Subject: Propeller motor for our heavy spraying and cargo drones

Hello,

We build heavy multirotors and sell them through farm and survey dealers. We need our own flat brushless propeller motor, one for each arm. We expect to use 1,500 a year.

It turns a propeller of about 40 inches. It must carry 12 kg of thrust in hover and 280 N at full throttle. That means 7 N m continuously and 14 N m for short bursts, at 3,000 rpm in either direction. The pack gives 44 to 60 V. Full thrust is needed at 52 V, and hover with a good reserve at 44 V. Continuous draw is limited to 2.4 kW for each motor. Our sensorless 120 A controller sits on the arm and takes a keyed three-pole plug with 6 mm bullet contacts.

The arms fold close together, so the motor's round body may be at most 160 mm across. Nothing except the leads may reach further than 90 mm from the axis. Height from arm to propeller face is at most 60 mm, and mass at most 1.6 kg.

The arm has four M5 screws on a 50 mm circle. Our propellers use M4 screws, either on a 38 mm circle of twelve or on a 20 mm square, and centre on a 12 mm spigot 4 mm long.

The motors work in rain, dust and spray drift from -20 to 45 °C. Leads get tugged when arms are folded. A dealer's workshop must be able to open the motor, clean it and change its bearings.

We wind, balance and test in our own shop, which also has CNC lathes, mills and grinders. Local suppliers cast, forge, mould, extrude, stamp, cut sheet, heat-treat and plate.

Regards,
Head of airframes

The designer's answer:

**What the propeller asks**

Full throttle is 280 N with 14 N m at 3,000 rpm, or 14 × 314 = 4.4 kW at the shaft. Hover is 12 × 9.81 = 118 N. At the same ratio of torque to thrust it takes 5.9 N m, inside the continuous 7 N m. Propeller thrust is rarely central, so I let the 280 N act 19 mm off the axis, at the propeller's screw circle. That adds a tilting moment of 5.3 N m.

**Why the rotor goes outside**

A geared motor at 4:1 would need only 3.5 N m, but it brings teeth, oil and a seal into dust and spray. Direct drive avoids them.

An inner rotor is the other choice. In a 160 mm housing with a 3 mm wall and a core 15 mm deep, its gap lies at 124 mm. Torque goes with the square of gap diameter, so the stack grows by a tenth. The core's mean diameter grows from 115 to 139 mm. Together that makes the core a third heavier, about 110 g, and the housing wall adds about 120 g. The mass reserve is gone.

The outrunner puts a 130 mm stator inside a 140 mm rotor. The stack is only 15 mm high.

**Core and winding**

There are 36 teeth and 42 magnets. At 3,000 rpm the field alternates at 21 × 50 = 1,050 Hz, so the core is 73 bonded sheets only 0.2 mm thick, stamped from electrical steel NO20-13 to EN 10303. The common M270-35A is 0.35 mm thick by definition, and as eddy losses go with the square of thickness, they would be three times as high. At an estimated 0.1 mWb a pole, a 4.6 mm tooth carries 0.1 / (4.6 × 14.6) = 1.5 T.

Each tooth has five turns of 1.7 mm enamelled copper in one layer. A phase is twelve such coils in one unbroken wire. Its 60 turns, a winding factor of 0.933 and 0.1 mWb give about 37 V at 3,000 rpm, near 80 rpm/V in delta. I work with 78. Joined in star, the same coils would give 78 / 1.73 = 45 rpm/V, only 2,340 rpm at 52 V even unloaded.

At nearly 0.11 N m per ampere of amplitude, 7 N m takes 65 A, or 46 A rms, and 14 N m takes 92 A rms. With 17 milliohms between leads, the continuous copper loss is 1.5 × 46² × 0.017 = 54 W cold and about 70 W warm.

**Magnets, ring and cap**

The magnets are bought N48H arcs, bonded into a 2 mm mild-steel ring that also closes their field. The ring is smooth outside: half a pole's field, 50 µWb, passes through 2 × 15 mm of steel at 1.7 T. Seven grooves 1.1 mm wide and 0.5 mm deep would raise that to 1.9 T, close to saturation. The air gap is 0.5 mm. At 60 V unloaded the rotor reaches 4,680 rpm, and each 2.25 g magnet pushes outward with 36 N, into the ring and not away from it.

The ring is glued over a spigot on the cap and held by eight radial M2 screws. If the glue failed, 14 N m at 68 mm radius would be 206 N, or 26 N a screw.

An open, spoked cap would cool well but let rain fall straight onto the coils. I close the face and mill sixteen straight radial blades beneath it, which pump equally in both directions. Air enters between the base's ribs, passes the coils and the finned openings inside the core, and leaves through sixteen slots in the rim. The face is only 1.5 to 2.4 mm thick outside the hub, because thrust doesn't cross it. Thrust runs from the propeller through the hub to the shaft.

**Carrying thrust through a short shaft**

The height leaves room for two sealed 6002 bearings with their centres 22 mm apart. The tilting moment loads each with 5.3 / 0.022 = 241 N. The rear one is pressed and bonded into the base and locates the rotor. The front one slides, and a wave spring pushes it forward with 50 N, so both stay preloaded in the direction of thrust.

A snap ring could hold the shaft, but would leave the inner rings unclamped. Instead, an M12 x 1 retainer pulls cap, front ring, spacer and rear ring together against the shaft's flange. At 18 N m its force is 18 / (0.2 × 0.012) = 7.5 kN. In the shaft's threaded end, 15 mm outside and 12 mm inside, that is 118 MPa. The retainer's own neck, 10.4 mm round a 6.1 mm hexagon, takes 142 MPa. Annealed 303 yields from about 190 MPa, so the twist and scatter of tightening must be added to that sum, and a stronger bar chosen if the total exceeds the yield. Thrust goes from hub to flange, down the shaft to the retainer, and through the rear bearing into a step in the base.

**The base**

The mounting screws sit on bosses close to the bearing tube, which keeps bending small. With its tilting moment, full thrust pulls at most 280 / 4 + 5.3 / 0.05 = 176 N on one screw. Four spokes lead on to the core's carrier. The core is bonded on and keyed by a 3 mm pin. Peak torque is 280 N at 50 mm radius, which on the pin alone is 280 / (3 × 14) = 6.7 MPa.

**How the shop makes it**

Base and cap are turned from 6061-T6 billet, milled and anodised. At 1,500 a year a casting die would save little, since the seats, threads and thin blades need machining anyway. Both bearing seats and the core seat are turned in one chucking, because any offset between them comes out of the 0.5 mm gap.

Shaft and spacer are stainless 420, turned and ground, so that they grow alike. The retainer is stainless 303, turned and broached. Magnets, bearings, spring, screws, key pin, plug and insulation are bought.

**Leads that get tugged**

The six winding ends meet in three soldered splices, sealed with resin. Three 10 AWG leads leave through a gap in the rim. A silicone grommet grips them, squeezed by 1.1 mm between a flat plate and a milled saddle. Its lip bears on the saddle under a pull, so the splices aren't the first thing loaded. No wire crosses to the rotor.

**Assembly and the dealer's bench**

The core is bonded, insulated, wound, varnished and spliced first. The rotor is built and balanced separately, with putty in two planes. The rear bearing goes into the bare base, then spacer, shim, spring and front bearing from the front. The wound core is bonded on and the lead plate and saddle fitted. Then the rotor is lowered in a guided fixture, because the magnets pull hard, and the retainer is tightened from below.

To open the motor, a dealer takes it off the arm, bolts it into a guided fixture and undoes the retainer with a 6 mm key through the fixture's open middle. Without the fixture, the magnets could snap the rotor back onto fingers, so every dealer must be supplied with one. It isn't in the model yet. It has to hold the base by the arm threads and the cap by the propeller threads, with a screw that lifts the rotor off as well as lowering it.

**Check against the brief**

- Thrust, 280 N: to be tested. The loads on the shaft and arm screws are low, but bearing life and the base's stiffness aren't worked out, and must be before release.
- Torque, 7 and 14 N m: estimated to take 46 and 92 A rms, within the controller's 120 A; torque and winding temperature to be tested.
- 3,000 rpm at full torque and 52 V: estimated to need 50 V, to be tested.
- Hover at 44 V: an estimated 2,760 rpm gives 280 × (2,760 / 3,000)² = 237 N, twice hover; to be tested.
- 2.4 kW: 7 × 314 W plus 70 W of copper loss is 2.27 kW. That leaves 130 W for iron, magnets, eddy currents in the wire, fan and friction, which are still to be calculated; to be tested.
- Both directions: winding and fan work alike either way; the retainer's hold is to be tested.
- Round body 160 mm: met, 140 mm.
- Reach 90 mm: met, 79 mm at the lead plate's corner.
- Height 60 mm: met, 54 mm.
- Mass 1.6 kg: the budget was 1,250 g, but the pieces add up to about 1,380 g. Inside the limit, to be weighed.
- Arm and propeller fits: met, with four M5 threads on 50 mm, M4 threads on the 38 mm circle and the 20 mm square, and a 12 mm bore reaching 4.7 mm below the propeller face for the 4 mm spigot.
- Plug fit: not shown. It has three 6 mm bullets and a key, but the buyer has yet to give the controller's housing and keying.
- Rain, dust, spray and -20 to 45 °C: to be tested. The face is closed and the bearings sealed, but the inside is open to air. The core's shoe faces have no epoxy on them, so their protection from rust needs specifying.
- Lead pull: estimated grip 85 N a lead, to be tested. The brief names no pull, so I have to ask for it.
- Dealer service: to be tested. It takes a guided fixture, and a press for the bonded rear bearing. A permanent bond would take heat as well, which could loosen the core. The bearing is therefore bonded with a retaining compound made for bearings that come out again, so that the press works cold; that and its hold in a warm seat are to be tested. The core is bonded to the base too, so a burnt winding means a new stator.

One more weak spot remains. Only about half the retainer's force is expected to be left after settling and at -20 °C. That is 3.75 kN, against 280 N of thrust. If the retainer turns in a cold run in both directions, it needs a positive lock.

design.py (build123d, millimetres) builds the pieces and their assembly, and ends with product, the parts list, where each made piece names the folder of its shop programs. Its other words: bodies: what moves as one, the first standing still; joins: how the copies of a body hold; joints: a tree, each at 0 in the pose drawn; flexible: thin and springy; cables: drawn only; order: each copy with the way it comes from, and how far; show: about six seconds of the product at work; stands: false if it is held, hung or bolted down; mounted: what a wall, door or bench holds; part_of: the larger machine; in_place: wound, tied or threaded where it sits; carries: the load of its use; yearly: how many are made in a year; spec: the ratings, loads, sizes and flows of such a product; drives: what moves each axis; tools: tool points with their payload. Part 1 of 2:

FILE: design.py
"""Flat brushless outrunner 13015 for heavy multirotors: 36 slots, 42 poles, closed cap with a fan under it.

The large pieces share one frame: z along the shaft, from the mounting face toward the propeller.
On the fixed side, +x points out through the lead exit.
"""

from math import asin, atan2, cos, degrees, hypot, radians, sin, tan

from build123d import *


# Stator core
CORE_D, CORE_BORE, YOKE_D = 130, 100, 105.4
SHEET_T, SHEETS = 0.2, 73  # 97% of the stack is steel, the rest bonding varnish
CORE_Z, CORE_H = 17, 15
SHEET_PITCH = CORE_H / SHEETS
CORE_TOP = CORE_Z + CORE_H
TEETH, TOOTH_W, SHOE_W, SHOE_X = 36, 4.6, 8, 63.8  # the coated slot mouth is 2.7 wide
TOOTH_PITCH = 360 / TEETH
FIRST_TOOTH = -1.5 * TOOTH_PITCH
COAT_T, COAT_BORE, COAT_D = 0.2, 104, 129  # epoxy slot insulation
KEY_D, KEY_L, KEY_NOTCH_D, KEY_ANGLE = 3, 14, 3.1, 45

# Winding: 5 turns a tooth, 12 teeth in series, delta: 78 rpm/V and 0.11 N m/A when warm, 17 milliohms between leads when cold
WIRE_D, ENAMEL_D = 1.7, 1.81  # bare, and at most over the enamel of IEC 60317 grade 2
WIRE_PITCH, TURNS, WIRE_BEND = 1.85, 5, 2
COIL_ROOT, LINK_DROP = 54, 0.8  # the link from one coil to the next passes under the end turns
TRACK_R, TRACK_LEAD, TRACK_EASE = 59, 5, 2  # the jumpers behind the coils
LAYER_Z, LAYER_PITCH = 9.65, 1.9  # the middle one of their three layers
PHASES = {"A": (0, 1), "B": (8, 0), "C": (4, -1)}  # first tooth, layer of its jumpers
END_DIP_Z, END_TRACK_R, END_TRACK = 5.5, 56.8, (52, 5)  # the two far ends pass under the jumpers and run beside them
END_TRACK_Z = LAYER_Z + LAYER_PITCH / 2
END_TURN_X, END_TURN_Y, END_TURN_Z, END_STEP = 53.3, 12, 9.6, 2.4  # all six ends turn outward into the splices
SLEEVING_D, SLEEVING_GAP = 2.3, 3.5  # on each end, from just behind the core to its splice
LACING_T, LACING_W, LACING_ANGLES, END_LACING_ANGLES = 0.4, 1.2, range(80, 281, 40), (21, 30)

# Leads
LEAD_D, LEAD_Z, LEAD_PITCH = 5, 5.7, 7  # 10 AWG silicone wire
SPLICE_X, SPLICE_L, SPLICE_GRIP = 59, 6, 5
SLEEVE_D, SEAL_L, SLEEVE_L = 5.7, 3.5, 21  # from the seal over the splice and on through the grommet
SLEEVE_X = SPLICE_X - SEAL_L
CLAMP_T, CLAMP_X, CLAMP_W, CLAMP_CORNER, CLAMP_SCREW_R = 2, 49, 54, 3, 58
SADDLE_X, SADDLE_L, SADDLE_W, SADDLE_H, SADDLE_SCREW_Y = 66.5, 8, 36, 10.5, 15
CHANNEL_W, CHANNEL_H = 24, 2 * (LEAD_Z - CLAMP_T)  # shuts the grommet in on four sides
GROMMET_SQUEEZE, GROMMET_PLAY, GROMMET_HOLE, GROMMET_CORNER = 1.1, 0.3, 5.5, 0.5  # squeezed 13%: about 85 N of grip a lead
GROMMET_LIP = 1.5  # bears on the saddle under a pull
BULLET_D, BULLET_L, CUP_D, CUP_L, BULLET_PITCH = 6, 12, 7, 9, 9  # 6 mm bullet contacts
PLUG_W, PLUG_H, PLUG_L, PLUG_WALL, PLUG_KEY = 30, 11, 22, 1, 3

# Bearings 6002-2RS C3, 15 x 32 x 9
BEARING_BORE, BEARING_D, BEARING_W, BEARING_EDGE = 15, 32, 9, 0.3
INNER_RING_D, OUTER_RING_BORE = 20.4, 21  # balls and seals count to the outer ring
REAR_BEARING_Z, BEARING_SPAN = 9.5, 22
FRONT_BEARING_Z = REAR_BEARING_Z + BEARING_SPAN
STEP_Z = REAR_BEARING_Z + BEARING_W
SPACER_BORE, SPACER_D, SPACER_L = 15.1, 19.5, FRONT_BEARING_Z - STEP_Z
PILOT_PLAY, PILOT_L = 0.25, 7  # the spacer's collar keeps it in line with the bearings while the rotor is off

# The rear bearing locates the rotor. The front one slides in its seat, and a wave spring preloads both the way that the thrust acts.
SPRING_D, SPRING_BORE, SPRING_T, SPRING_WAVES = 31.6, 26.4, 0.4, 3
SPRING_H, SPRING_FREE, SPRING_N = 1.6, 3, 50  # fitted and free height, and its push as fitted
SHIM_T = 0.3
SPRING_Z = FRONT_BEARING_Z - SPRING_H
SHIM_Z = SPRING_Z - SHIM_T

# Base
BASE_D, BASE_BACK_D, BASE_CORNER_Z, RIB_BLEND = 135, 128, 8, 3
RIBS, RIB_W, RIB_Z, RIB_TOP = 16, 5.5, CLAMP_T, 5.5  # the lead exit takes the place of the first rib
RIB_PITCH = 360 / RIBS
RIM_Z, RIM_TOP = 11, 15
RIM_BORE, SHOULDER_D, TROUGH_CORNER = 129, 103, 1.5
GAP_W = 30  # in the rim, through which the leads come down with the core
CARRIER_D, CARRIER_BORE = CORE_BORE - 0.04, 96  # bonded core seat
SEAT_D, STEP_BORE = BEARING_D - 0.02, 28  # N6 for the rear 6002, as the seat grows when warm
SLIDE_D = BEARING_D + 0.01  # H6 for the front 6002, greased
ENTRY_D, ENTRY_Z = BEARING_D + 0.5, REAR_BEARING_Z - 1  # the rear bearing passes freely as far as its seat
TUBE_D, TUBE_FOOT_D, TUBE_TOP = 37, 39, FRONT_BEARING_Z + BEARING_W
WELL_D, WELL_Z, PAD_D = 70, 20, 62
SPOKES, SPOKE_W, FIN_T, FIN_TIP_R = 4, 4, 1.5, 36
SPOKE_ANGLE = 180 / SPOKES
MOUNT_PCD, MOUNT_BOSS_D = 50, 10  # arm mount 4 x M5
MILL_CORNER = 4.2
RELIEF_W, RELIEF_DEPTH = 1.1, 0.3

# Magnet ring and magnets
ROTOR_D, RING_Z, RING_TOP = 140, 16, 37.5
RING_BORE = 136
RING_SCREWS, RING_SCREW_Z = 8, 34.9
POLES, MAGNET_W, AIR_GAP, BOND = 42, 8, 0.5, 0.02
MAGNET_BORE = CORE_D + 2 * AIR_GAP

# Rotor cap
HUB_Z, BOSS_D, BOSS_BLEND = 54, 55.5, 1.5
FACE_EDGE_Z, FACE_ROOT_Z, FACE_EDGE = 50.8, 51.8, 1
SLOTS, SLOT_L, SLOT_H, SLOT_Z, SLOT_R = 16, 23.5, 7, 43.5, 3
SLOT_PITCH = 360 / SLOTS
SLOT_FLOOR = 62.5
SPIGOT_D, SPIGOT_BORE, SPIGOT_STEP_Z = RING_BORE - 2 * BOND, 129, CORE_TOP + 1
COMB_H, NOTCH_W = 1.5, MAGNET_W + 0.1  # teeth that space the magnets
BLADE_T, BLADE_Z, FAN_BORE, FAN_D, ROOF_Z = 1.5, 39, 47, 128, 49.4
COLLAR_BORE, HUB_UNDER_Z = TUBE_D + 2, TUBE_TOP + 1.5  # rain collar round the bearing tube
THRUST_BOSS_D = 20  # bears on the front bearing's inner ring alone
PROP_HOLES, PROP_PCD, PROP_SQUARE = 12, 38, 20  # propeller face: M4 on a circle and on a square

# Balancing putty in two planes; amount and place differ from rotor to rotor
PUTTY_L, PUTTY_T, PUTTY_ANGLE = 8, 2, -30  # between two magnets
DAB_D, DAB_H, DAB_R, DAB_ANGLE = 10, 1.5, 57, -2.5 * SLOT_PITCH  # in a fan passage

# Shaft and retainer
FLANGE_D, LUGS, LUG_D, LUG_W, LUG_CORNER, LUG_ROOT, LUG_PLAY = 22, 4, 30, 7, 1.2, 1.4, 0.1
FLANGE_TOP, FLANGE_PCD = HUB_Z - 0.2, 23
FLANGE_Z = FLANGE_TOP - 3
MOUTH_D, MOUTH_DEPTH, PILOT_BORE, PILOT_DEPTH, SHAFT_BORE = 14.5, 0.8, 12, 4.5, 11
HUB_BORE, NECK_Z = 16, TUBE_TOP + 0.5  # H7
NECK_D, JOURNAL_D = HUB_BORE - 0.02, BEARING_BORE - 0.005  # h5 for the 6002 inner rings
SHAFT_Z = REAR_BEARING_Z + 0.5  # ends inside the rear bearing, so that the retainer clamps
RETAINER_THREAD, RETAINER_PITCH, RETAINER_L = 12, 1, 15  # M12 x 1, one diameter engaged
SHAFT_THREAD_L = RETAINER_L + 5 * RETAINER_PITCH  # the tap's lead of up to four pitches ends beyond the retainer
RETAINER_HEAD, RETAINER_NECK_D, RETAINER_NECK_L, RETAINER_HEX = 6, 10.4, 2, 6.1  # for a 6 mm key
BROACH_RELIEF_D, BROACH_RELIEF_L = 7.2, 3  # in the retainer's tip

# Edges, threads and screws
EDGE, LEAD_IN, FINE_EDGE = 0.3, 0.5, 0.2
DRILL_POINT = 118
PROP_THREAD = dict(d=4, pitch=0.7, depth=8, drilled=10.1, mouth=4.8)
FLANGE_THREAD = dict(d=3, pitch=0.5, depth=6, drilled=7.2, mouth=3.4)
MOUNT_THREAD = dict(d=5, pitch=0.8, depth=10, drilled=12.5, mouth=5.8)
SADDLE_THREAD = dict(d=2, pitch=0.4, depth=7.5, drilled=8.8, mouth=2.4)
SADDLE_SCREW_L = 8
M2 = dict(d=2, pitch=0.4, length=5, head=4.48, key=1.3, socket=0.88, clear=2.4, sink=4.6)  # ISO 10642
M3 = dict(d=3, pitch=0.5, length=8, head=5.5, rim=0.4, clear=3.4, sink=5.7)  # ISO 14581
T10_D, T10_CORE, T10_LOBE, T10_DEPTH = 2.8, 2.05, 0.3, 0.8  # its six-lobed socket

AXIS_HEIGHT, EXIT_ANGLE = ROTOR_D / 2, -35
PLUG_X, PLUG_Y = 80, 50

ON_FLOOR = (Align.CENTER, Align.CENTER, Align.MIN)
FROM_AXIS = (Align.MIN, Align.CENTER)
FROM_CORNER = (Align.MIN, Align.MIN)


def polar(r, angle, z=0):
    return Vector(r * cos(radians(angle)), r * sin(radians(angle)), z)


def corners(sketch, *places):
    """The corners of a sketch that lie nearest to these places."""
    return [sketch.vertices().sort_by_distance(place)[0] for place in places]


def screw_sink(screw):
    """How far a countersunk head lies under the face."""
    return (screw["sink"] - screw["head"]) / 2


def tapped_hole(d, pitch, depth, drilled, mouth):
    """A blind thread going down from z = 0, with its chamfer and the tap drill's point."""
    core = (d - pitch) / 2
    point = core / tan(radians(DRILL_POINT / 2))
    with BuildPart(mode=Mode.PRIVATE) as hole:
        with BuildSketch(Plane.XZ):
            Polygon((0, 0), (0, -drilled - point), (core, -drilled), (core, -depth), (d / 2, -depth),
                    (d / 2, (d - mouth) / 2), (mouth / 2, 0), align=None)
        revolve(axis=Axis.Z)
    return hole.part


def countersunk_hole(screw, depth):
    """A clearance hole going down from z = 0, sunk at 90 degrees for the screw's head."""
    clear, sink = screw["clear"] / 2, screw["sink"] / 2
    with BuildPart(mode=Mode.PRIVATE) as hole:
        with BuildSketch(Plane.XZ):
            Polygon((0, EDGE), (0, -depth), (clear, -depth), (clear, clear - sink), (sink + EDGE, EDGE), align=None)
        revolve(axis=Axis.Z)
    return hole.part


def lug_outline(play=0):
    """The shaft's flange with its four lugs; with play, its pocket in the hub."""
    with BuildSketch(mode=Mode.PRIVATE) as outline:
        with PolarLocations(0, LUGS):
            Rectangle(LUG_D, LUG_W + 2 * play, align=FROM_AXIS)
        Circle(LUG_D / 2 + play, mode=Mode.INTERSECT)
        Circle(FLANGE_D / 2 + play)
        turns = [v for v in outline.vertices() if abs(v.Y) > 1]
        middle = (FLANGE_D + LUG_D) / 4
        tips = [tuple(v) for v in turns if Vector(v).length > middle]
        roots = [tuple(v) for v in turns if Vector(v).length < middle]
        fillet(corners(outline, *tips), LUG_CORNER + play)
        fillet(corners(outline, *roots), LUG_ROOT - play)
    return outline.sketch


def fan_passage():
    """The room between two fan blades, about +x."""
    apex = BLADE_T / 2 / sin(radians(SLOT_PITCH / 2))
    with BuildSketch(mode=Mode.PRIVATE) as passage:
        with Locations((apex, 0)):
            Polygon((0, 0), polar(ROTOR_D, -SLOT_PITCH / 2), polar(ROTOR_D, SLOT_PITCH / 2), align=None)
        Circle(FAN_D / 2, mode=Mode.INTERSECT)
        Circle(FAN_BORE / 2, mode=Mode.SUBTRACT)
        fillet([v for v in passage.vertices() if abs(v.Y) > 1], MILL_CORNER)
    return passage.sketch


def rim_slot():
    with BuildSketch(mode=Mode.PRIVATE) as slot:
        RectangleRounded(SLOT_L, SLOT_H, SLOT_R)
    return slot.sketch


def make_rotor_cap():
    rim, spigot, comb_z = ROTOR_D / 2, SPIGOT_D / 2, CORE_TOP - COMB_H
    with BuildPart() as cap:
        with BuildSketch(Plane.XZ) as section:
            Polygon((HUB_BORE / 2, TUBE_TOP), (THRUST_BOSS_D / 2, TUBE_TOP), (THRUST_BOSS_D / 2, HUB_UNDER_Z),
                    (COLLAR_BORE / 2, HUB_UNDER_Z), (COLLAR_BORE / 2, BLADE_Z),
                    (SPIGOT_BORE / 2, BLADE_Z), (SPIGOT_BORE / 2, SPIGOT_STEP_Z), (MAGNET_BORE / 2, SPIGOT_STEP_Z),
                    (MAGNET_BORE / 2, comb_z), (spigot, comb_z), (spigot, RING_TOP), (rim, RING_TOP),
                    (rim, FACE_EDGE_Z), (BOSS_D / 2, FACE_ROOT_Z), (BOSS_D / 2, HUB_Z), (HUB_BORE / 2, HUB_Z), align=None)
            fillet(corners(section, (BOSS_D / 2, FACE_ROOT_Z)), BOSS_BLEND)
            fillet(corners(section, (rim, FACE_EDGE_Z)), FACE_EDGE)
            chamfer(corners(section, (BOSS_D / 2, HUB_Z), (spigot, comb_z), (COLLAR_BORE / 2, BLADE_Z)), LEAD_IN)
            chamfer(corners(section, (HUB_BORE / 2, TUBE_TOP)), EDGE)
        revolve(axis=Axis.Z)

        # Fan blades under the face, and the outlet of each passage in the rim
        with BuildSketch(Plane.XY.offset(BLADE_Z)):
            with PolarLocations(0, SLOTS, SLOT_PITCH / 2):
                add(fan_passage())
        extrude(amount=ROOF_Z - BLADE_Z, mode=Mode.SUBTRACT)
        for angle in ((k + 0.5) * SLOT_PITCH for k in range(SLOTS)):
            with BuildSketch(Plane(polar(SLOT_FLOOR, angle, SLOT_Z), x_dir=polar(1, angle + 90), z_dir=polar(1, angle))):
                add(rim_slot())
        extrude(amount=ROTOR_D / 2 - SLOT_FLOOR + 1, mode=Mode.SUBTRACT)

        # A notch for each magnet
        with BuildSketch(Plane.XY.offset(comb_z)):
            with PolarLocations(CORE_D / 2 - 1, POLES):
                Rectangle(ROTOR_D - CORE_D, NOTCH_W, align=FROM_AXIS)
        extrude(amount=COMB_H, mode=Mode.SUBTRACT)

        # Threads for the ring screws
        with Locations(*radial_places(spigot)):
            Hole(M2["d"] / 2, spigot - FAN_D / 2)

        # Pocket for the shaft's flange, with lead-ins on the pocket and the bore
        with BuildSketch(Plane.XY.offset(FLANGE_Z)):
            add(lug_outline(LUG_PLAY))
        extrude(amount=HUB_Z - FLANGE_Z, mode=Mode.SUBTRACT)
        chamfer(cap.faces().sort_by(Axis.Z)[-1].inner_wires()[0].edges(), FINE_EDGE)
        with Locations((0, 0, FLANGE_Z)):
            Cone(HUB_BORE / 2 - LEAD_IN, HUB_BORE / 2 + LEAD_IN, 2 * LEAD_IN,
                 align=(Align.CENTER, Align.CENTER, Align.MAX), mode=Mode.SUBTRACT)
            with PolarLocations(FLANGE_PCD / 2, LUGS):
                add(tapped_hole(**FLANGE_THREAD), mode=Mode.SUBTRACT)

        # Propeller threads
        with Locations((0, 0, HUB_Z)):
            with PolarLocations(PROP_PCD / 2, PROP_HOLES):
                add(tapped_hole(**PROP_THREAD), mode=Mode.SUBTRACT)
            with GridLocations(PROP_SQUARE, PROP_SQUARE, 2, 2):
                add(tapped_hole(**PROP_THREAD), mode=Mode.SUBTRACT)
    return cap.part


def radial_places(r):
    """The places of the ring screws at this radius, z pointing outward."""
    return [Rot(0, 0, 360 * k / RING_SCREWS) * Pos(r, 0, RING_SCREW_Z) * Rot(0, 90, 0) for k in range(RING_SCREWS)]


def make_magnet_ring():
    with BuildPart() as ring:
        with BuildSketch(Plane.XZ) as section:
            with Locations((RING_BORE / 2, RING_Z)):
                Rectangle((ROTOR_D - RING_BORE) / 2, RING_TOP - RING_Z, align=FROM_CORNER)
            chamfer(section.vertices().group_by(Axis.X)[0], EDGE)
            chamfer(section.vertices().group_by(Axis.X)[-1], FINE_EDGE)
        revolve(axis=Axis.Z)
        with Locations(*radial_places(ROTOR_D / 2)):
            add(countersunk_hole(M2, ROTOR_D - RING_BORE), mode=Mode.SUBTRACT)
    return ring.part


def make_magnet():
    with BuildPart() as magnet:
        with BuildSketch():
            Circle(SPIGOT_D / 2)
            Circle(MAGNET_BORE / 2, mode=Mode.SUBTRACT)
            Rectangle(ROTOR_D, MAGNET_W, align=FROM_AXIS, mode=Mode.INTERSECT)
        extrude(amount=CORE_H)
    return magnet.part


def make_ring_putty():
    half_pitch = 180 / POLES
    with BuildPart() as putty:
        with BuildSketch():
            Circle(RING_BORE / 2)
            Circle(RING_BORE / 2 - PUTTY_T, mode=Mode.SUBTRACT)
            Rectangle(ROTOR_D, MAGNET_W, align=FROM_AXIS, mode=Mode.INTERSECT)
            with PolarLocations(0, 2, -half_pitch, 4 * half_pitch):
                Rectangle(ROTOR_D, MAGNET_W + 2 * BOND, align=FROM_AXIS, mode=Mode.SUBTRACT)
        extrude(amount=PUTTY_L)
    return putty.part


def make_cap_putty():
    with BuildPart() as dab:
        with BuildSketch(Plane.XZ):
            with BuildLine():
                TangentArc((0, -DAB_H), (DAB_D / 2, 0), tangent=(1, 0))
                Polyline((DAB_D / 2, 0), (0, 0), (0, -DAB_H))
            make_face()
        revolve(axis=Axis.Z)
    return dab.part


def make_shaft():
    journal, neck, bore, thread = JOURNAL_D / 2, NECK_D / 2, SHAFT_BORE / 2, RETAINER_THREAD / 2
    mouth_z, pilot_z, thread_z = FLANGE_TOP - MOUTH_DEPTH, FLANGE_TOP - PILOT_DEPTH, SHAFT_Z + SHAFT_THREAD_L
    with BuildPart() as shaft:
        with BuildSketch(Plane.XY.offset(FLANGE_Z)):
            add(lug_outline())
        extrude(amount=FLANGE_TOP - FLANGE_Z)
        chamfer(shaft.edges().group_by(Axis.Z)[-1], FINE_EDGE)

        # Neck for the hub, with a grinding relief under the flange, and the journal
        with BuildSketch(Plane.XZ) as outside:
            Polygon((0, SHAFT_Z), (journal, SHAFT_Z), (journal, NECK_Z), (neck, NECK_Z + 2 * LEAD_IN),
                    (neck, FLANGE_Z - RELIEF_W), (neck - RELIEF_DEPTH, FLANGE_Z - RELIEF_W),
                    (neck - RELIEF_DEPTH, FLANGE_Z), (0, FLANGE_Z), align=None)
            chamfer(corners(outside, (journal, SHAFT_Z)), LEAD_IN)
        revolve(axis=Axis.Z)

        # Bore: mouth, pilot for the propeller's hub, and the retainer's thread
        with BuildSketch(Plane.XZ):
            Polygon((0, SHAFT_Z), (thread + FINE_EDGE, SHAFT_Z), (thread, SHAFT_Z + FINE_EDGE), (thread, thread_z),
                    (bore, thread_z), (bore, pilot_z - LEAD_IN), (PILOT_BORE / 2, pilot_z),
                    (PILOT_BORE / 2, mouth_z - EDGE), (PILOT_BORE / 2 + EDGE, mouth_z), (MOUTH_D / 2, mouth_z),
                    (MOUTH_D / 2, FLANGE_TOP - EDGE), (MOUTH_D / 2 + EDGE, FLANGE_TOP), (0, FLANGE_TOP), align=None)
        revolve(axis=Axis.Z, mode=Mode.SUBTRACT)

        # Countersinks, recessed by the rim of the heads, so that these stay under the propeller face
        with Locations((0, 0, FLANGE_TOP - M3["rim"])):
            with PolarLocations(FLANGE_PCD / 2, LUGS):
                CounterSinkHole(M3["clear"] / 2, M3["sink"] / 2, FLANGE_TOP - FLANGE_Z, 90)
    return shaft.part


def make_shim():  # a hard seat for the wave spring on the aluminium step
    with BuildPart() as shim:
        Cylinder(SPRING_D / 2, SHIM_T, align=ON_FLOOR)
        Hole(SPRING_BORE / 2)
    return shim.part


def wave(r):
    """An edge of the wave spring's underside."""
    rise = (SPRING_H - SPRING_T) / 2
    return Edge.make_spline([polar(r, a, rise + rise * cos(radians(SPRING_WAVES * a))) for a in range(0, 360, 10)], periodic=True)


def make_wave_spring():  # drawn at its fitted height
    with BuildPart() as spring:
        extrude(Face.make_surface_from_curves(wave(SPRING_BORE / 2), wave(SPRING_D / 2)), amount=SPRING_T, dir=(0, 0, 1))
    return spring.part


def make_bearing_spacer():  # of the shaft's steel, so that the two grow alike; both ends ground
    with BuildPart() as spacer:
        Cylinder(SPACER_D / 2, SPACER_L, align=ON_FLOOR)
        Hole(SPACER_BORE / 2)
        chamfer(spacer.edges().filter_by(GeomType.CIRCLE), EDGE)
        with BuildSketch(Plane.XZ) as collar:
            with Locations((SPACER_D / 2, SPACER_L / 2)):
                Rectangle((STEP_BORE - SPACER_D) / 2 - PILOT_PLAY, PILOT_L, align=FROM_AXIS)
            chamfer(collar.vertices().group_by(Axis.X)[-1], LEAD_IN)
        revolve(axis=Axis.Z)
    return spacer.part


# Tightened to 18 N m with thread locker, since the motor runs both ways: 7.5 kN, of which half is left after settling and at -20 C
def make_retainer():
    head, thread, neck = SPACER_D / 2, RETAINER_THREAD / 2, RETAINER_NECK_D / 2
    with BuildPart() as retainer:
        with BuildSketch(Plane.XZ) as section:
            Polygon((0, -RETAINER_HEAD), (head, -RETAINER_HEAD), (head, 0), (neck, 0), (neck, RETAINER_NECK_L),
                    (thread, RETAINER_NECK_L), (thread, RETAINER_L), (0, RETAINER_L), align=None)
            chamfer(corners(section, (thread, RETAINER_L)), thread - neck)
            chamfer(corners(section, (head, -RETAINER_HEAD)), LEAD_IN)
            chamfer(corners(section, (head, 0)), FINE_EDGE)
        revolve(axis=Axis.Z)
        with BuildSketch(Plane.XY.offset(-RETAINER_HEAD)):
            RegularPolygon(RETAINER_HEX / 2, 6, major_radius=False)
        extrude(amount=RETAINER_HEAD + RETAINER_L, mode=Mode.SUBTRACT)
        with Locations((0, 0, RETAINER_L)):
            Hole(BROACH_RELIEF_D / 2, BROACH_RELIEF_L)
    return retainer.part


def air_window():
    """The finned opening between two spokes of the base, about +x."""
    with BuildSketch(mode=Mode.PRIVATE) as window:
        Polygon((0, 0), polar(CORE_D, -SPOKE_ANGLE), polar(CORE_D, SPOKE_ANGLE), align=None)
        Circle(CARRIER_BORE / 2, mode=Mode.INTERSECT)
        Circle(TUBE_FOOT_D / 2, mode=Mode.SUBTRACT)
        with PolarLocations(0, SPOKES, SPOKE_ANGLE):
            Rectangle(CORE_D, SPOKE_W, align=FROM_AXIS, mode=Mode.SUBTRACT)
            SlotCenterToCenter(MOUNT_PCD, MOUNT_BOSS_D, mode=Mode.SUBTRACT)
        with PolarLocations(FIN_TIP_R, RIBS):
            SlotOverall(CORE_D, FIN_T, align=FROM_AXIS, mode=Mode.SUBTRACT)
        sharp = [v for v in window.vertices() if is_sharp(window, v)]
        fillet(sharp, MILL_CORNER)
    return window.sketch


def is_sharp(sketch, vertex):
    """Whether the outline turns a corner at this vertex."""
    at = Vector(vertex)
    a, b = [edge % end for edge in sketch.edges() for end in (0, 1) if (edge @ end - at).length < 1e-4]
    return a.cross(b).length > 0.01


def clamp_screw_places():
    return [polar(CLAMP_SCREW_R, side * RIB_PITCH) for side in (-1, 1)]


def saddle_screw_places():
    return [Vector(SADDLE_X + SADDLE_L / 2, side * SADDLE_SCREW_Y) for side in (-1, 1)]


def make_base():
    entry, seat, slide = ENTRY_D / 2, SEAT_D / 2, SLIDE_D / 2
    carrier, shoulder, rim = CARRIER_D / 2, SHOULDER_D / 2, BASE_D / 2
    with BuildPart() as base:
        with BuildSketch(Plane.XZ) as section:
            Polygon((entry, 0), (PAD_D / 2, 0), (PAD_D / 2 + RIB_Z, RIB_Z), (BASE_BACK_D / 2, RIB_Z), (rim, BASE_CORNER_Z),
                    (rim, RIM_TOP), (RIM_BORE / 2, RIM_TOP), (RIM_BORE / 2, RIB_TOP), (shoulder, RIB_TOP), (shoulder, CORE_Z),
                    (carrier, CORE_Z), (carrier, CORE_TOP), (WELL_D / 2, CORE_TOP), (WELL_D / 2, WELL_Z),
                    (TUBE_D / 2, WELL_Z), (TUBE_D / 2, TUBE_TOP), (slide, TUBE_TOP), (slide, SHIM_Z), (STEP_BORE / 2, SHIM_Z),
                    (STEP_BORE / 2, STEP_Z), (seat, STEP_Z), (seat, REAR_BEARING_Z), (entry, ENTRY_Z), align=None)
            fillet(corners(section, (RIM_BORE / 2, RIB_TOP), (shoulder, RIB_TOP)), TROUGH_CORNER)
            fillet(corners(section, (BASE_BACK_D / 2, RIB_Z), (rim, BASE_CORNER_Z)), RIB_BLEND)
            chamfer(corners(section, (entry, 0), (slide, TUBE_TOP), (TUBE_D / 2, TUBE_TOP), (carrier, CORE_TOP)), LEAD_IN)
            chamfer(corners(section, (rim, RIM_TOP), (STEP_BORE / 2, SHIM_Z)), EDGE)
            with Locations((carrier - RELIEF_DEPTH, CORE_Z)):
                Rectangle(RELIEF_DEPTH, RELIEF_W, align=FROM_CORNER, mode=Mode.SUBTRACT)
        revolve(axis=Axis.Z)

        # Four finned openings through the stator carrier
        with BuildSketch():
            with PolarLocations(0, SPOKES):
                add(air_window())
        extrude(amount=CORE_TOP, mode=Mode.SUBTRACT)

        # Air inlets between the ribs
        with BuildSketch():
            Circle(ROTOR_D / 2)
            Circle(WELL_D / 2, mode=Mode.SUBTRACT)
            with PolarLocations(0, RIBS - 1, RIB_PITCH, 360 - RIB_PITCH):
                Rectangle(ROTOR_D, RIB_W, align=FROM_AXIS, mode=Mode.SUBTRACT)
        extrude(amount=RIM_Z, mode=Mode.SUBTRACT)

        # Gap in the rim over the lead exit
        with BuildSketch():
            with Locations((TRACK_R, 0)):
                Rectangle(rim, GAP_W, align=FROM_AXIS)
        extrude(amount=RIM_TOP, mode=Mode.SUBTRACT)

        # Groove for the key pin
        with Locations(polar(CORE_BORE / 2, KEY_ANGLE, CORE_TOP - KEY_L)):
            Cylinder(KEY_NOTCH_D / 2, KEY_L, align=ON_FLOOR, mode=Mode.SUBTRACT)

        # Threads for the arm and for the lead clamp
        with Locations(Rot(180, 0, 0)):
            with PolarLocations(MOUNT_PCD / 2, SPOKES, SPOKE_ANGLE):
                add(tapped_hole(**MOUNT_THREAD), mode=Mode.SUBTRACT)
        with Locations(*clamp_screw_places()):
            Hole(M2["d"] / 2, RIM_Z)
    return base.part


def core_outline(coat=0):
    """Yoke, teeth and shoes; with coat, grown by the slot insulation."""
    with BuildSketch(mode=Mode.PRIVATE) as outline:
        Circle(YOKE_D / 2 + coat)
        with PolarLocations(CORE_BORE / 2, TEETH, FIRST_TOOTH):
            Rectangle((CORE_D - CORE_BORE) / 2, TOOTH_W + 2 * coat, align=FROM_AXIS)
        with PolarLocations(SHOE_X - coat, TEETH, FIRST_TOOTH):
            Rectangle(CORE_D / 2 - SHOE_X + 1, SHOE_W + 2 * coat, align=FROM_AXIS)
    return outline.sketch


def make_lamination():
    with BuildPart() as sheet:
        with BuildSketch():
            add(core_outline())
            Circle(CORE_D / 2, mode=Mode.INTERSECT)
            Circle(CORE_BORE / 2, mode=Mode.SUBTRACT)
            with Locations(polar(CORE_BORE / 2, KEY_ANGLE)):
                Circle(KEY_NOTCH_D / 2, mode=Mode.SUBTRACT)
        extrude(amount=SHEET_T)
    return sheet.part


def make_slot_insulation():  # powder fused on the stack; bore, seat and shoe faces stay bare
    with BuildPart() as coat:
        with BuildSketch(Plane.XY.offset(-COAT_T)):
            add(core_outline(COAT_T))
            Circle(COAT_D / 2, mode=Mode.INTERSECT)
            Circle(COAT_BORE / 2, mode=Mode.SUBTRACT)
        extrude(amount=CORE_H + 2 * COAT_T)
        with BuildSketch():
            add(core_outline())
        extrude(amount=CORE_H, mode=Mode.SUBTRACT)
    return coat.part


def wire_run(points):
    """Straights and bends through these points; a point given as (point, radius) has a bend of its own size."""
    radii = [p[1] if isinstance(p, tuple) else WIRE_BEND for p in points]
    points = [p[0] if isinstance(p, tuple) else p for p in points]
    edges, last = [], points[0]
    for before, corner, after, radius in zip(points, points[1:], points[2:], radii[1:]):
        way_in, way_out = (corner - before).normalized(), (after - corner).normalized()
        reach = radius * tan(radians(way_in.get_angle(way_out) / 2))
        start, end = corner - way_in * reach, corner + way_out * reach
        edges += [Edge.make_line(last, start), Edge.make_tangent_arc(start, way_in, end)]
        last = end
    return edges + [Edge.make_line(last, points[-1])]


def at_height(point, z):
    return Vector(point.X, point.Y, z)


def bearing_of(point):
    return Vector(1, 0, 0).get_signed_angle(at_height(point, 0), Vector(0, 0, 1))


def layer_z(layer):
    return LAYER_Z + layer * LAYER_PITCH


def track(r, start, end, z):
    """Corner points that lead a wire round the stator from one angle to another, on an arc about the axis."""
    half = (end - start) / 2
    ends, middle = r / cos(radians(TRACK_EASE)), r / cos(radians(abs(half) - TRACK_EASE))
    return [polar(ends, start, z), (polar(middle, start + half, z), r), polar(ends, end, z)]


def phase_legs(phase):
    """The six pairs of coils of a phase, wound AabBCcaABbcC round the stator."""
    return [pair_legs(PHASES[phase][0] + 6 * k, (-1) ** k) for k in range(TEETH // 6)]


def pair_legs(tooth, sense):
    """Where the wire passes through the slots of two neighbouring teeth: inward along the first, outward and the other way round along the second."""
    side = TOOTH_W / 2 + COAT_T + WIRE_D / 2
    steps = range(2 * TURNS)
    first = [Vector(COIL_ROOT + (steps[-1] - k) * WIRE_PITCH / 2, -sense * side * (-1) ** k) for k in steps]
    second = [Vector(COIL_ROOT + k * WIRE_PITCH / 2, sense * side * (-1) ** k) for k in steps]
    angle = FIRST_TOOTH + tooth * TOOTH_PITCH
    return [p.rotate(Axis.Z, angle) for p in first] + [p.rotate(Axis.Z, angle + TOOTH_PITCH) for p in second]


def end_points(leg, layer, reach):
    """From a phase's first or last leg to its splice, and so far into it. The two far ends share the middle splice, the near ends the outer ones."""
    angle = bearing_of(leg)
    side = 1 if angle > 0 else -1
    if abs(angle) > 2 * RIB_PITCH:
        y, (start, stop) = side * END_STEP / 2, END_TRACK
        return [at_height(leg, END_DIP_Z), polar(END_TRACK_R - 1, angle - side * TRACK_EASE, END_DIP_Z),
                *track(END_TRACK_R, side * start, side * stop, END_TRACK_Z),
                Vector(END_TURN_X, y, END_TURN_Z), Vector(END_TURN_X, y, LEAD_Z), Vector(SPLICE_X + reach, y, LEAD_Z)]
    over_rib = abs(angle) > 2 * TOOTH_PITCH
    y, z = side * LEAD_PITCH, LEAD_Z + END_STEP / 2 * (1 if over_rib else -1)
    return [at_height(leg, layer_z(layer) if over_rib else z), Vector(END_TURN_X, side * END_TURN_Y, z), Vector(END_TURN_X, y, z),
            Vector(SPLICE_X + reach, y, z)]


def phase_path(phase):
    """One unbroken wire: six pairs of coils and the jumpers between them."""
    layer, pairs = PHASES[phase][1], phase_legs(phase)
    front, rear, z = CORE_TOP + COAT_T, CORE_Z - COAT_T, layer_z(layer)
    edges = wire_run([*end_points(pairs[0][0], layer, SPLICE_GRIP)[::-1], at_height(pairs[0][0], front)])
    for legs, following in zip(pairs, pairs[1:] + [None]):
        heights = [rear if k % 2 else front for k in range(len(legs) - 1)]
        heights[2 * TURNS - 1] -= LINK_DROP
        for k, here in enumerate(heights):
            if k:
                edges.append(Edge.make_line(at_height(legs[k], heights[k - 1]), at_height(legs[k], here)))
            edges.append(Edge.make_tangent_arc(at_height(legs[k], here), (0, 0, (-1) ** k), at_height(legs[k + 1], here)))
        if following:
            start = bearing_of(legs[-1])
            end = start + (bearing_of(following[0]) - start) % 360
            onward = [at_height(legs[-1], z), *track(TRACK_R, start + TRACK_LEAD, end - TRACK_LEAD, z),
                      at_height(following[0], z), at_height(following[0], front)]
        else:
            onward = end_points(legs[-1], layer, SPLICE_GRIP)
        edges += wire_run([at_height(legs[-1], front), *onward])
    return edges


def winding(phase):
    edges = phase_path(phase)
    with BuildPart() as wire:
        with BuildSketch(Plane(edges[0] @ 0, z_dir=edges[0] % 0)):
            Circle(WIRE_D / 2)
        sweep(path=Wire(edges))
    return wire.part


def make_winding_a():  # enamelled wire of class 200, varnished on the core
    return winding("A")


def make_winding_b():
    return winding("B")


def make_winding_c():
    return winding("C")


def sleeving(phase, end):
    """Glass-fibre sleeving on a phase's start (0) or finish (-1)."""
    leg = phase_legs(phase)[end][end]
    run = Wire(wire_run([at_height(leg, CORE_Z), *end_points(leg, PHASES[phase][1], 0)]))
    path = run.trim(SLEEVING_GAP / run.length, 1)
    with BuildPart() as tube:
        with BuildSketch(Plane(path @ 0, z_dir=path % 0)):
            Circle(SLEEVING_D / 2)
            Circle(ENAMEL_D / 2, mode=Mode.SUBTRACT)
        sweep(path=path)
    return tube.part


def make_start_sleeving_a():
    return sleeving("A", 0)


def make_finish_sleeving_a():
    return sleeving("A", -1)


def make_start_sleeving_b():
    return sleeving("B", 0)


def make_finish_sleeving_b():
    return sleeving("B", -1)


def make_start_sleeving_c():
    return sleeving("C", 0)


def make_finish_sleeving_c():
    return sleeving("C", -1)


def cord_loop(lower, upper, span):
    """A turn of lacing cord round two wires of these diameters, the upper one span above the lower."""
    lean = degrees(asin((lower - upper) / 2 / span))
    with BuildPart() as loop:
        with BuildSketch(Plane.XZ):
            for grown, mode in ((BOND + LACING_T, Mode.ADD), (BOND, Mode.SUBTRACT)):
                low, high = lower / 2 + grown, upper / 2 + grown
                with BuildLine():
                    under = CenterArc((0, 0), low, 180 - lean, 180 + 2 * lean)
                    over = CenterArc((0, span), high, lean, 180 - 2 * lean)
                    Line(under @ 1, over @ 0)
                    Line(over @ 1, under @ 0)
                make_face(mode=mode)
        extrude(amount=LACING_W / 2, both=True)
    return loop.part


def make_lacing():  # round the three jumpers
    return cord_loop(WIRE_D, WIRE_D, 2 * LAYER_PITCH)


def make_end_lacing():  # round a sleeved far end and the jumper next to it
    return cord_loop(SLEEVING_D, WIRE_D, hypot(TRACK_R - END_TRACK_R, LAYER_PITCH / 2))


def make_splice():  # a ferrule in which two winding ends lie soldered among the lead's strands; drawn solid
    with BuildPart() as splice:
        Cylinder(LEAD_D / 2, SPLICE_L, align=ON_FLOOR)
        with GridLocations(END_STEP, 0, 2, 1):
            Cylinder(WIRE_D / 2 + BOND, SPLICE_GRIP, align=ON_FLOOR, mode=Mode.SUBTRACT)
    return splice.part


def make_splice_sleeve():
    with BuildPart() as sleeve:
        with BuildSketch(Plane.XY.offset(-SEAL_L)):
            Circle(SLEEVE_D / 2)
            Circle(LEAD_D / 2, mode=Mode.SUBTRACT)
        extrude(amount=SLEEVE_L)
    return sleeve.part


def make_splice_seal():  # resin that fills the sleeve's inner mouth round the two sleeved ends
    with BuildPart() as seal:
        with BuildSketch():
            Circle(LEAD_D / 2)
            with GridLocations(END_STEP, 0, 2, 1):
                Circle(SLEEVING_D / 2, mode=Mode.SUBTRACT)
        extrude(amount=-SEAL_L)
    return seal.part


def make_grommet():  # drawn free, about the middle lead; clamp and saddle each press it in by half its squeeze
    height = CHANNEL_H + GROMMET_SQUEEZE
    with BuildPart() as grommet:
        with BuildSketch():
            RectangleRounded(CHANNEL_W - 2 * GROMMET_PLAY, height, GROMMET_CORNER)
        extrude(amount=SADDLE_L)
        with BuildSketch():
            with Locations((0, GROMMET_LIP / 2)):
                RectangleRounded(CHANNEL_W + 2 * GROMMET_LIP, height + GROMMET_LIP, GROMMET_CORNER)
        extrude(amount=-GROMMET_LIP)
        with GridLocations(LEAD_PITCH, 0, 3, 1):
            Hole(GROMMET_HOLE / 2)
    return grommet.part


def make_lead_clamp():  # screwed to two ribs; it carries the saddle and the grommet
    with BuildPart() as clamp:
        with BuildSketch() as outline:
            half = [(CLAMP_X, CLAMP_W / 2), (CLAMP_SCREW_R, CLAMP_W / 2), (SADDLE_X + SADDLE_L + CLAMP_T, SADDLE_W / 2 + CLAMP_T)]
            Polygon(*[(x, -y) for x, y in half], *half[::-1], align=None)
            fillet(outline.vertices(), CLAMP_CORNER)
        extrude(amount=CLAMP_T)
        with Locations(*[Pos(place) * Rot(180, 0, 0) for place in clamp_screw_places() + saddle_screw_places()]):
            add(countersunk_hole(M2, CLAMP_T), mode=Mode.SUBTRACT)
    return clamp.part


def make_lead_saddle():  # two screws draw it down on the clamp, which sets the grommet's squeeze
    with BuildPart() as saddle:
        Box(SADDLE_L, SADDLE_W, SADDLE_H, align=ON_FLOOR)
        chamfer(saddle.edges().filter_by(Axis.Z), LEAD_IN)
        Box(SADDLE_L, CHANNEL_W, CHANNEL_H, align=ON_FLOOR, mode=Mode.SUBTRACT)
        chamfer(saddle.edges().filter_by(Axis.X).group_by(Axis.Z)[0].sort_by(Axis.Y)[1:3], LEAD_IN)
        with Locations(Rot(180, 0, 0)):
            with GridLocations(0, 2 * SADDLE_SCREW_Y, 1, 2):
                add(tapped_hole(**SADDLE_THREAD), mode=Mode.SUBTRACT)
    return saddle.part


def make_bearing_inner():
    with BuildPart() as ring:
        Cylinder(INNER_RING_D / 2, BEARING_W, align=ON_FLOOR)
        Hole(BEARING_BORE / 2)
    return ring.part


def make_bearing_outer():
    with BuildPart() as ring:
        Cylinder(BEARING_D / 2, BEARING_W, align=ON_FLOOR)
        chamfer(ring.edges().filter_by(GeomType.CIRCLE), BEARING_EDGE)
        Hole(OUTER_RING_BORE / 2)
    return ring.part


def screw_section(d, pitch, length, head, rim=0, **_):
    """Half the section of a countersunk screw, its head's face on z = 0."""
    with BuildSketch(mode=Mode.PRIVATE) as section:
        Polygon((0, 0), (0, -length), (d / 2, -length), (d / 2, (d - head) / 2 - rim), (head / 2 + rim, 0), align=None)
        Rectangle(head, 3 * length, mode=Mode.INTERSECT)
        chamfer(corners(section, (d / 2, -length)), pitch / 2)
    return section.sketch


def socket_screw(length):
    with BuildPart() as screw:
        with BuildSketch(Plane.XZ):
            add(screw_section(**{**M2, "length": length}))
        revolve(axis=Axis.Z)
        with BuildSketch():
            RegularPolygon(M2["key"] / 2, 6, major_radius=False)
        extrude(amount=-M2["socket"], mode=Mode.SUBTRACT)
    return screw.part


def make_small_screw():
    return socket_screw(M2["length"])


def make_saddle_screw():
    return socket_screw(SADDLE_SCREW_L)


def make_flange_screw():
    with BuildPart() as screw:
        with BuildSketch(Plane.XZ):
            add(screw_section(**M3))
        revolve(axis=Axis.Z)
        with BuildSketch():
            Circle(T10_CORE / 2)
            with PolarLocations(T10_D / 2 - T10_LOBE, 6):
                Circle(T10_LOBE)
        extrude(amount=-T10_DEPTH, mode=Mode.SUBTRACT)
    return screw.part


def make_key_pin():
    with BuildPart() as pin:
        Cylinder(KEY_D / 2, KEY_L, align=ON_FLOOR)
        chamfer(pin.edges().filter_by(GeomType.CIRCLE), EDGE)
    return pin.part


def make_bullet():
    with BuildPart() as bullet:
        Cylinder(BULLET_D / 2, CUP_L + BULLET_L, align=ON_FLOOR)
        fillet(bullet.edges().sort_by(Axis.Z)[-1], BULLET_D / 6)
        Cylinder(CUP_D / 2, CUP_L, align=ON_FLOOR)
    return bullet.part


def make_plug_housing():  # one bevelled corner keys it
    with BuildPart() as housing:
        with BuildSketch() as outline:
            Rectangle(PLUG_W, PLUG_H)
            chamfer(corners(outline, (PLUG_W / 2, -PLUG_H / 2)), PLUG_KEY)
        extrude(amount=PLUG_L)
        with BuildSketch(Plane.XY.offset(CUP_L)):
            add(outline.sketch)
            offset(amount=-PLUG_WALL, kind=Kind.INTERSECTION)
        extrude(amount=PLUG_L, mode=Mode.SUBTRACT)
        with GridLocations(BULLET_PITCH, 0, 3, 1):
            Hole(CUP_D / 2)
    return housing.part

ROTOR = Pos(0, 0, AXIS_HEIGHT) * Rot(90, 0, 0)
STATOR = ROTOR * Rot(0, 0, EXIT_ANGLE)
PLUG = Pos(PLUG_X, PLUG_Y, PLUG_H / 2) * Rot(-90, 0, 0)
LEADS = (-1, 0, 1)

if __name__ == "__main__":
    lamination, magnet, lacing, end_lacing = make_lamination(), make_magnet(), make_lacing(), make_end_lacing()
    inner, outer = make_bearing_inner(), make_bearing_outer()
    small_screw, saddle_screw, flange_screw = make_small_screw(), make_saddle_screw(), make_flange_screw()
    splice, sleeve, seal, bullet = make_splice(), make_splice_sleeve(), make_splice_seal(), make_bullet()
    poles = [ROTOR * Rot(0, 0, 360 * k / POLES) * Pos(0, 0, CORE_Z) for k in range(POLES)]
    bearings = [ROTOR * Pos(0, 0, z) for z in (FRONT_BEARING_Z, REAR_BEARING_Z)]
    splices = [STATOR * Pos(SPLICE_X, k * LEAD_PITCH, LEAD_Z) * Rot(0, 90, 0) * Rot(0, 0, 0 if k else 90) for k in LEADS]
    tilts = {side: degrees(atan2(TRACK_R - END_TRACK_R, side * LAYER_PITCH / 2)) for side in (-1, 1)}
    end_ties = [STATOR * Rot(0, 0, side * a) * Pos(END_TRACK_R, 0, END_TRACK_Z) * Rot(0, tilts[side], 0) for side in tilts for a in END_LACING_ANGLES]
    lugs = [ROTOR * Pos(polar(FLANGE_PCD / 2, 360 * k / LUGS, FLANGE_TOP - screw_sink(M3))) for k in range(LUGS)]
    assembly = Compound(children=[
        STATOR * make_base(),  # Base-1
        *[STATOR * Pos(0, 0, CORE_Z + k * SHEET_PITCH) * lamination for k in range(SHEETS)],  # Lamination
        STATOR * Pos(0, 0, CORE_Z) * make_slot_insulation(),  # Slot insulation-1
        STATOR * Pos(polar(CORE_BORE / 2, KEY_ANGLE, CORE_TOP - KEY_L)) * make_key_pin(),  # Key pin-1
        STATOR * make_winding_a(),  # Winding A-1
        STATOR * make_winding_b(),  # Winding B-1
        STATOR * make_winding_c(),  # Winding C-1
        STATOR * make_start_sleeving_a(),  # Start sleeving A-1
        STATOR * make_finish_sleeving_a(),  # Finish sleeving A-1
        STATOR * make_start_sleeving_b(),  # Start sleeving B-1
        STATOR * make_finish_sleeving_b(),  # Finish sleeving B-1
        STATOR * make_start_sleeving_c(),  # Start sleeving C-1
        STATOR * make_finish_sleeving_c(),  # Finish sleeving C-1
        *[STATOR * Rot(0, 0, a) * Pos(TRACK_R, 0, layer_z(-1)) * lacing for a in LACING_ANGLES],  # Lacing
        *[place * end_lacing for place in end_ties],  # End lacing
        *[place * splice for place in splices],  # Splice
        *[place * sleeve for place in splices],  # Splice sleeve
        *[place * seal for place in splices],  # Splice seal
        STATOR * Pos(SADDLE_X, 0, LEAD_Z) * Plane.YZ.location * make_grommet(),  # Grommet-1
        STATOR * make_lead_clamp(),  # Lead clamp-1
        *[STATOR * Pos(at_height(p, screw_sink(M2))) * Rot(180, 0, 0) * small_screw for p in clamp_screw_places()],  # Clamp screw
        STATOR * Pos(SADDLE_X + SADDLE_L / 2, 0, CLAMP_T) * make_lead_saddle(),  # Lead saddle-1
        *[STATOR * Pos(at_height(p, screw_sink(M2))) * Rot(180, 0, 0) * saddle_screw for p in saddle_screw_places()],  # Saddle screw
        PLUG * make_plug_housing(),  # Plug housing-1
        *[PLUG * Pos(k * BULLET_PITCH, 0, 0) * bullet for k in LEADS],  # Plug contact
        *[place * outer for place in bearings],  # Bearing outer ring
        *[place * inner for place in bearings],  # Bearing inner ring
        ROTOR * make_rotor_cap(),  # Rotor cap-1
        ROTOR * make_magnet_ring(),  # Magnet ring-1
        *[ROTOR * place * small_screw for place in radial_places(ROTOR_D / 2 - screw_sink(M2))],  # Ring screw
        *[place * magnet for place in poles[0::2]],  # North magnet
        *[place * magnet for place in poles[1::2]],  # South magnet
        ROTOR * make_shaft(),  # Shaft-1
        *[place * flange_screw for place in lugs],  # Flange screw
        ROTOR * Rot(0, 0, PUTTY_ANGLE) * Pos(0, 0, CORE_Z) * make_ring_putty(),  # Ring putty-1
        ROTOR * Pos(polar(DAB_R, DAB_ANGLE, ROOF_Z)) * make_cap_putty(),  # Cap putty-1
        ROTOR * Pos(0, 0, STEP_Z) * make_bearing_spacer(),  # Bearing spacer-1
        STATOR * Pos(0, 0, SHIM_Z) * make_shim(),  # Shim-1
        STATOR * Pos(0, 0, SPRING_Z) * make_wave_spring(),  # Wave spring-1
        ROTOR * Pos(0, 0, REAR_BEARING_Z) * make_retainer(),  # Retainer-1
    ])


def copies(name, count):
    return [f"{name}-{k + 1}" for k in range(count)]


def place_of(frame, *point):
    return list((frame * Pos(*point)).position)


def way_of(frame, *way):
    return list((frame * Pos(*way)).position - frame.position)


def put(names, way, travel):
    return {"put": [names] if isinstance(names, str) else names, "from": way, "travel": travel}


FRONT, REAR, OUTWARD = [0, -1, 0], [0, 1, 0], way_of(STATOR, 1, 0, 0)
SHEET_COPIES = copies("Lamination", SHEETS)
WINDINGS = [f"Winding {phase}-1" for phase in PHASES]
SLEEVINGS = {f"{end} sleeving {phase}": f"Winding {phase}-1" for phase in PHASES for end in ("Start", "Finish")}
END_LACINGS = copies("End lacing", 2 * len(END_LACING_ANGLES))
MAGNETS = copies("North magnet", POLES // 2) + copies("South magnet", POLES // 2)
DELTA = {"Splice-1": "CA", "Splice-2": "AB", "Splice-3": "BC"}
THRUST_N, RATED_NM, PEAK_NM, RPM = 280, 7, 14, 3000
MAGNET_NAME = "arc magnet NdFeB N48H, 15 x 8 x 2.5, nickel plated, {} pole inward"
PUTTY = {"bought": "two-part epoxy resin balancing putty", "material": "epoxy resin", "finish": "#2a6fc9 plastic", "grams": 0.1}
CORD = {"bought": "polyester lacing cord 1.2 x 0.4", "material": "polyester cord", "finish": "#e6dcb4 fabric", "grams": 0.02}
SLEEVING = {"bought": "glass-fibre insulating sleeving, class H, bore 1.8", "material": "glass-fibre fabric", "finish": "black fabric", "grams": 0.1}
BEARING = {"bought": f"sealed deep-groove ball bearing 6002-2RS C3, {BEARING_BORE} x {BEARING_D} x {BEARING_W}",
           "material": "bearing steel 100Cr6", "finish": "steel"}
PLUG_NAME = "keyed 3-pole plug with 6 mm gold bullet contacts, 120 A"

product = {
    "name": "Brushless UAV outrunner motor 13015",
    "yearly": 1500,
    "pieces": {
        "Base": {"folder": "base", "material": "aluminium 6061-T6", "finish": "silver anodised aluminium"},
        "Lamination": {"folder": "lamination", "material": "electrical steel NO20-13", "finish": "steel"},
        "Slot insulation": {"bought": "epoxy resin insulating powder, class H, fused 0.2 thick", "material": "epoxy resin",
                            "finish": "#2f7d4f plastic", "grams": 9},
        "Key pin": {"bought": f"ISO2338 {KEY_D}x{KEY_L}"},
        # Long magnet wire, wound onto the teeth, then dipped and baked; its enamel has room but is not drawn
        **{f"Winding {phase}": {"folder": f"winding_{phase.lower()}", "material": "copper", "finish": "copper", "flexible": True} for phase in PHASES},
        **{name: SLEEVING for name in SLEEVINGS},
        "Lacing": CORD,
        "End lacing": CORD,
        "Splice": {"bought": "solder splice terminal 10 mm2, tinned copper, 120 A", "material": "copper", "finish": "tin", "grams": 0.9},
        "Splice sleeve": {"bought": "heat-shrink sleeve 6.4 mm, adhesive lined", "material": "polyolefin", "finish": "black plastic", "grams": 0.05},
        "Splice seal": {"bought": "two-part epoxy resin sealant", "material": "epoxy resin", "finish": "black plastic", "grams": 0.05},
        "Grommet": {"folder": "grommet", "material": "silicone", "finish": "black rubber"},
        "Lead clamp": {"folder": "lead_clamp", "material": "aluminium 5052-H32", "finish": "silver anodised aluminium"},
        "Clamp screw": {"bought": "ISO10642 M2x5", "finish": "stainless steel"},
        "Lead saddle": {"folder": "lead_saddle", "material": "aluminium 6061-T6", "finish": "silver anodised aluminium"},
        "Saddle screw": {"bought": f"ISO10642 M2x{SADDLE_SCREW_L}", "finish": "stainless steel"},
        "Plug housing": {"bought": PLUG_NAME, "material": "PA6", "finish": "black plastic", "grams": 3},
        "Plug contact": {"bought": PLUG_NAME, "material": "brass", "finish": "gold", "grams": 3},
        "Bearing outer ring": {**BEARING, "grams": 20},
        "Bearing inner ring": {**BEARING, "grams": 10},
        "Rotor cap": {"folder": "rotor_cap", "material": "aluminium 6061-T6", "finish": "silver anodised aluminium"},
        "Magnet ring": {"folder": "magnet_ring", "material": "mild steel S235", "finish": "black paint"},
        "Ring screw": {"bought": "ISO10642 M2x5", "finish": "blackened steel"},
        "North magnet": {"bought": MAGNET_NAME.format("north"), "material": "neodymium", "finish": "nickel", "grams": 2.25},
        "South magnet": {"bought": MAGNET_NAME.format("south"), "material": "neodymium", "finish": "nickel", "grams": 2.25},
        "Shaft": {"folder": "shaft", "material": "stainless steel 420", "finish": "stainless steel",
                  "threads": [{"male": False, "d": RETAINER_THREAD, "pitch": RETAINER_PITCH,
                               "from": [0, 0, SHAFT_Z], "to": [0, 0, SHAFT_Z + SHAFT_THREAD_L]}]},
        "Flange screw": {"bought": "countersunk screw ISO 14581 M3x8, A2", "material": "stainless steel 304", "finish": "stainless steel", "grams": 0.5,
                         "threads": [{"male": True, "d": M3["d"], "pitch": M3["pitch"],
                                      "from": [0, 0, (M3["d"] - M3["head"]) / 2 - M3["rim"]], "to": [0, 0, -M3["length"]]}]},
        "Ring putty": PUTTY,
        "Cap putty": PUTTY,
        "Bearing spacer": {"folder": "bearing_spacer", "material": "stainless steel 420", "finish": "stainless steel"},
        "Wave spring": {"bought": f"wave spring washer for bearing 6201, {SPRING_D} x {SPRING_BORE} x {SPRING_T}, {SPRING_FREE} free, {SPRING_N} N",  # the 6002 is as wide across
                        "material": "spring steel", "finish": "bright steel", "grams": 0.744, "flexible": True},
        "Shim": {"folder": "shim", "material": "stainless spring steel 301", "finish": "stainless steel"},
        "Retainer": {"folder": "retainer", "material": "stainless steel 303", "finish": "stainless steel",
                     "threads": [{"male": True, "d": RETAINER_THREAD, "pitch": RETAINER_PITCH,
                                  "from": [0, 0, RETAINER_NECK_L], "to": [0, 0, RETAINER_L]}]},
    },
    "bodies": {
        "stator": ["Base-1"],
        "rotor": ["Rotor cap-1", "Magnet ring-1", "Shaft-1", "Bearing spacer-1", "Retainer-1", *MAGNETS,
                  *copies("Ring screw", RING_SCREWS), *copies("Flange screw", LUGS), *copies("Bearing inner ring", 2),
                  "Ring putty-1", "Cap putty-1"],
    },
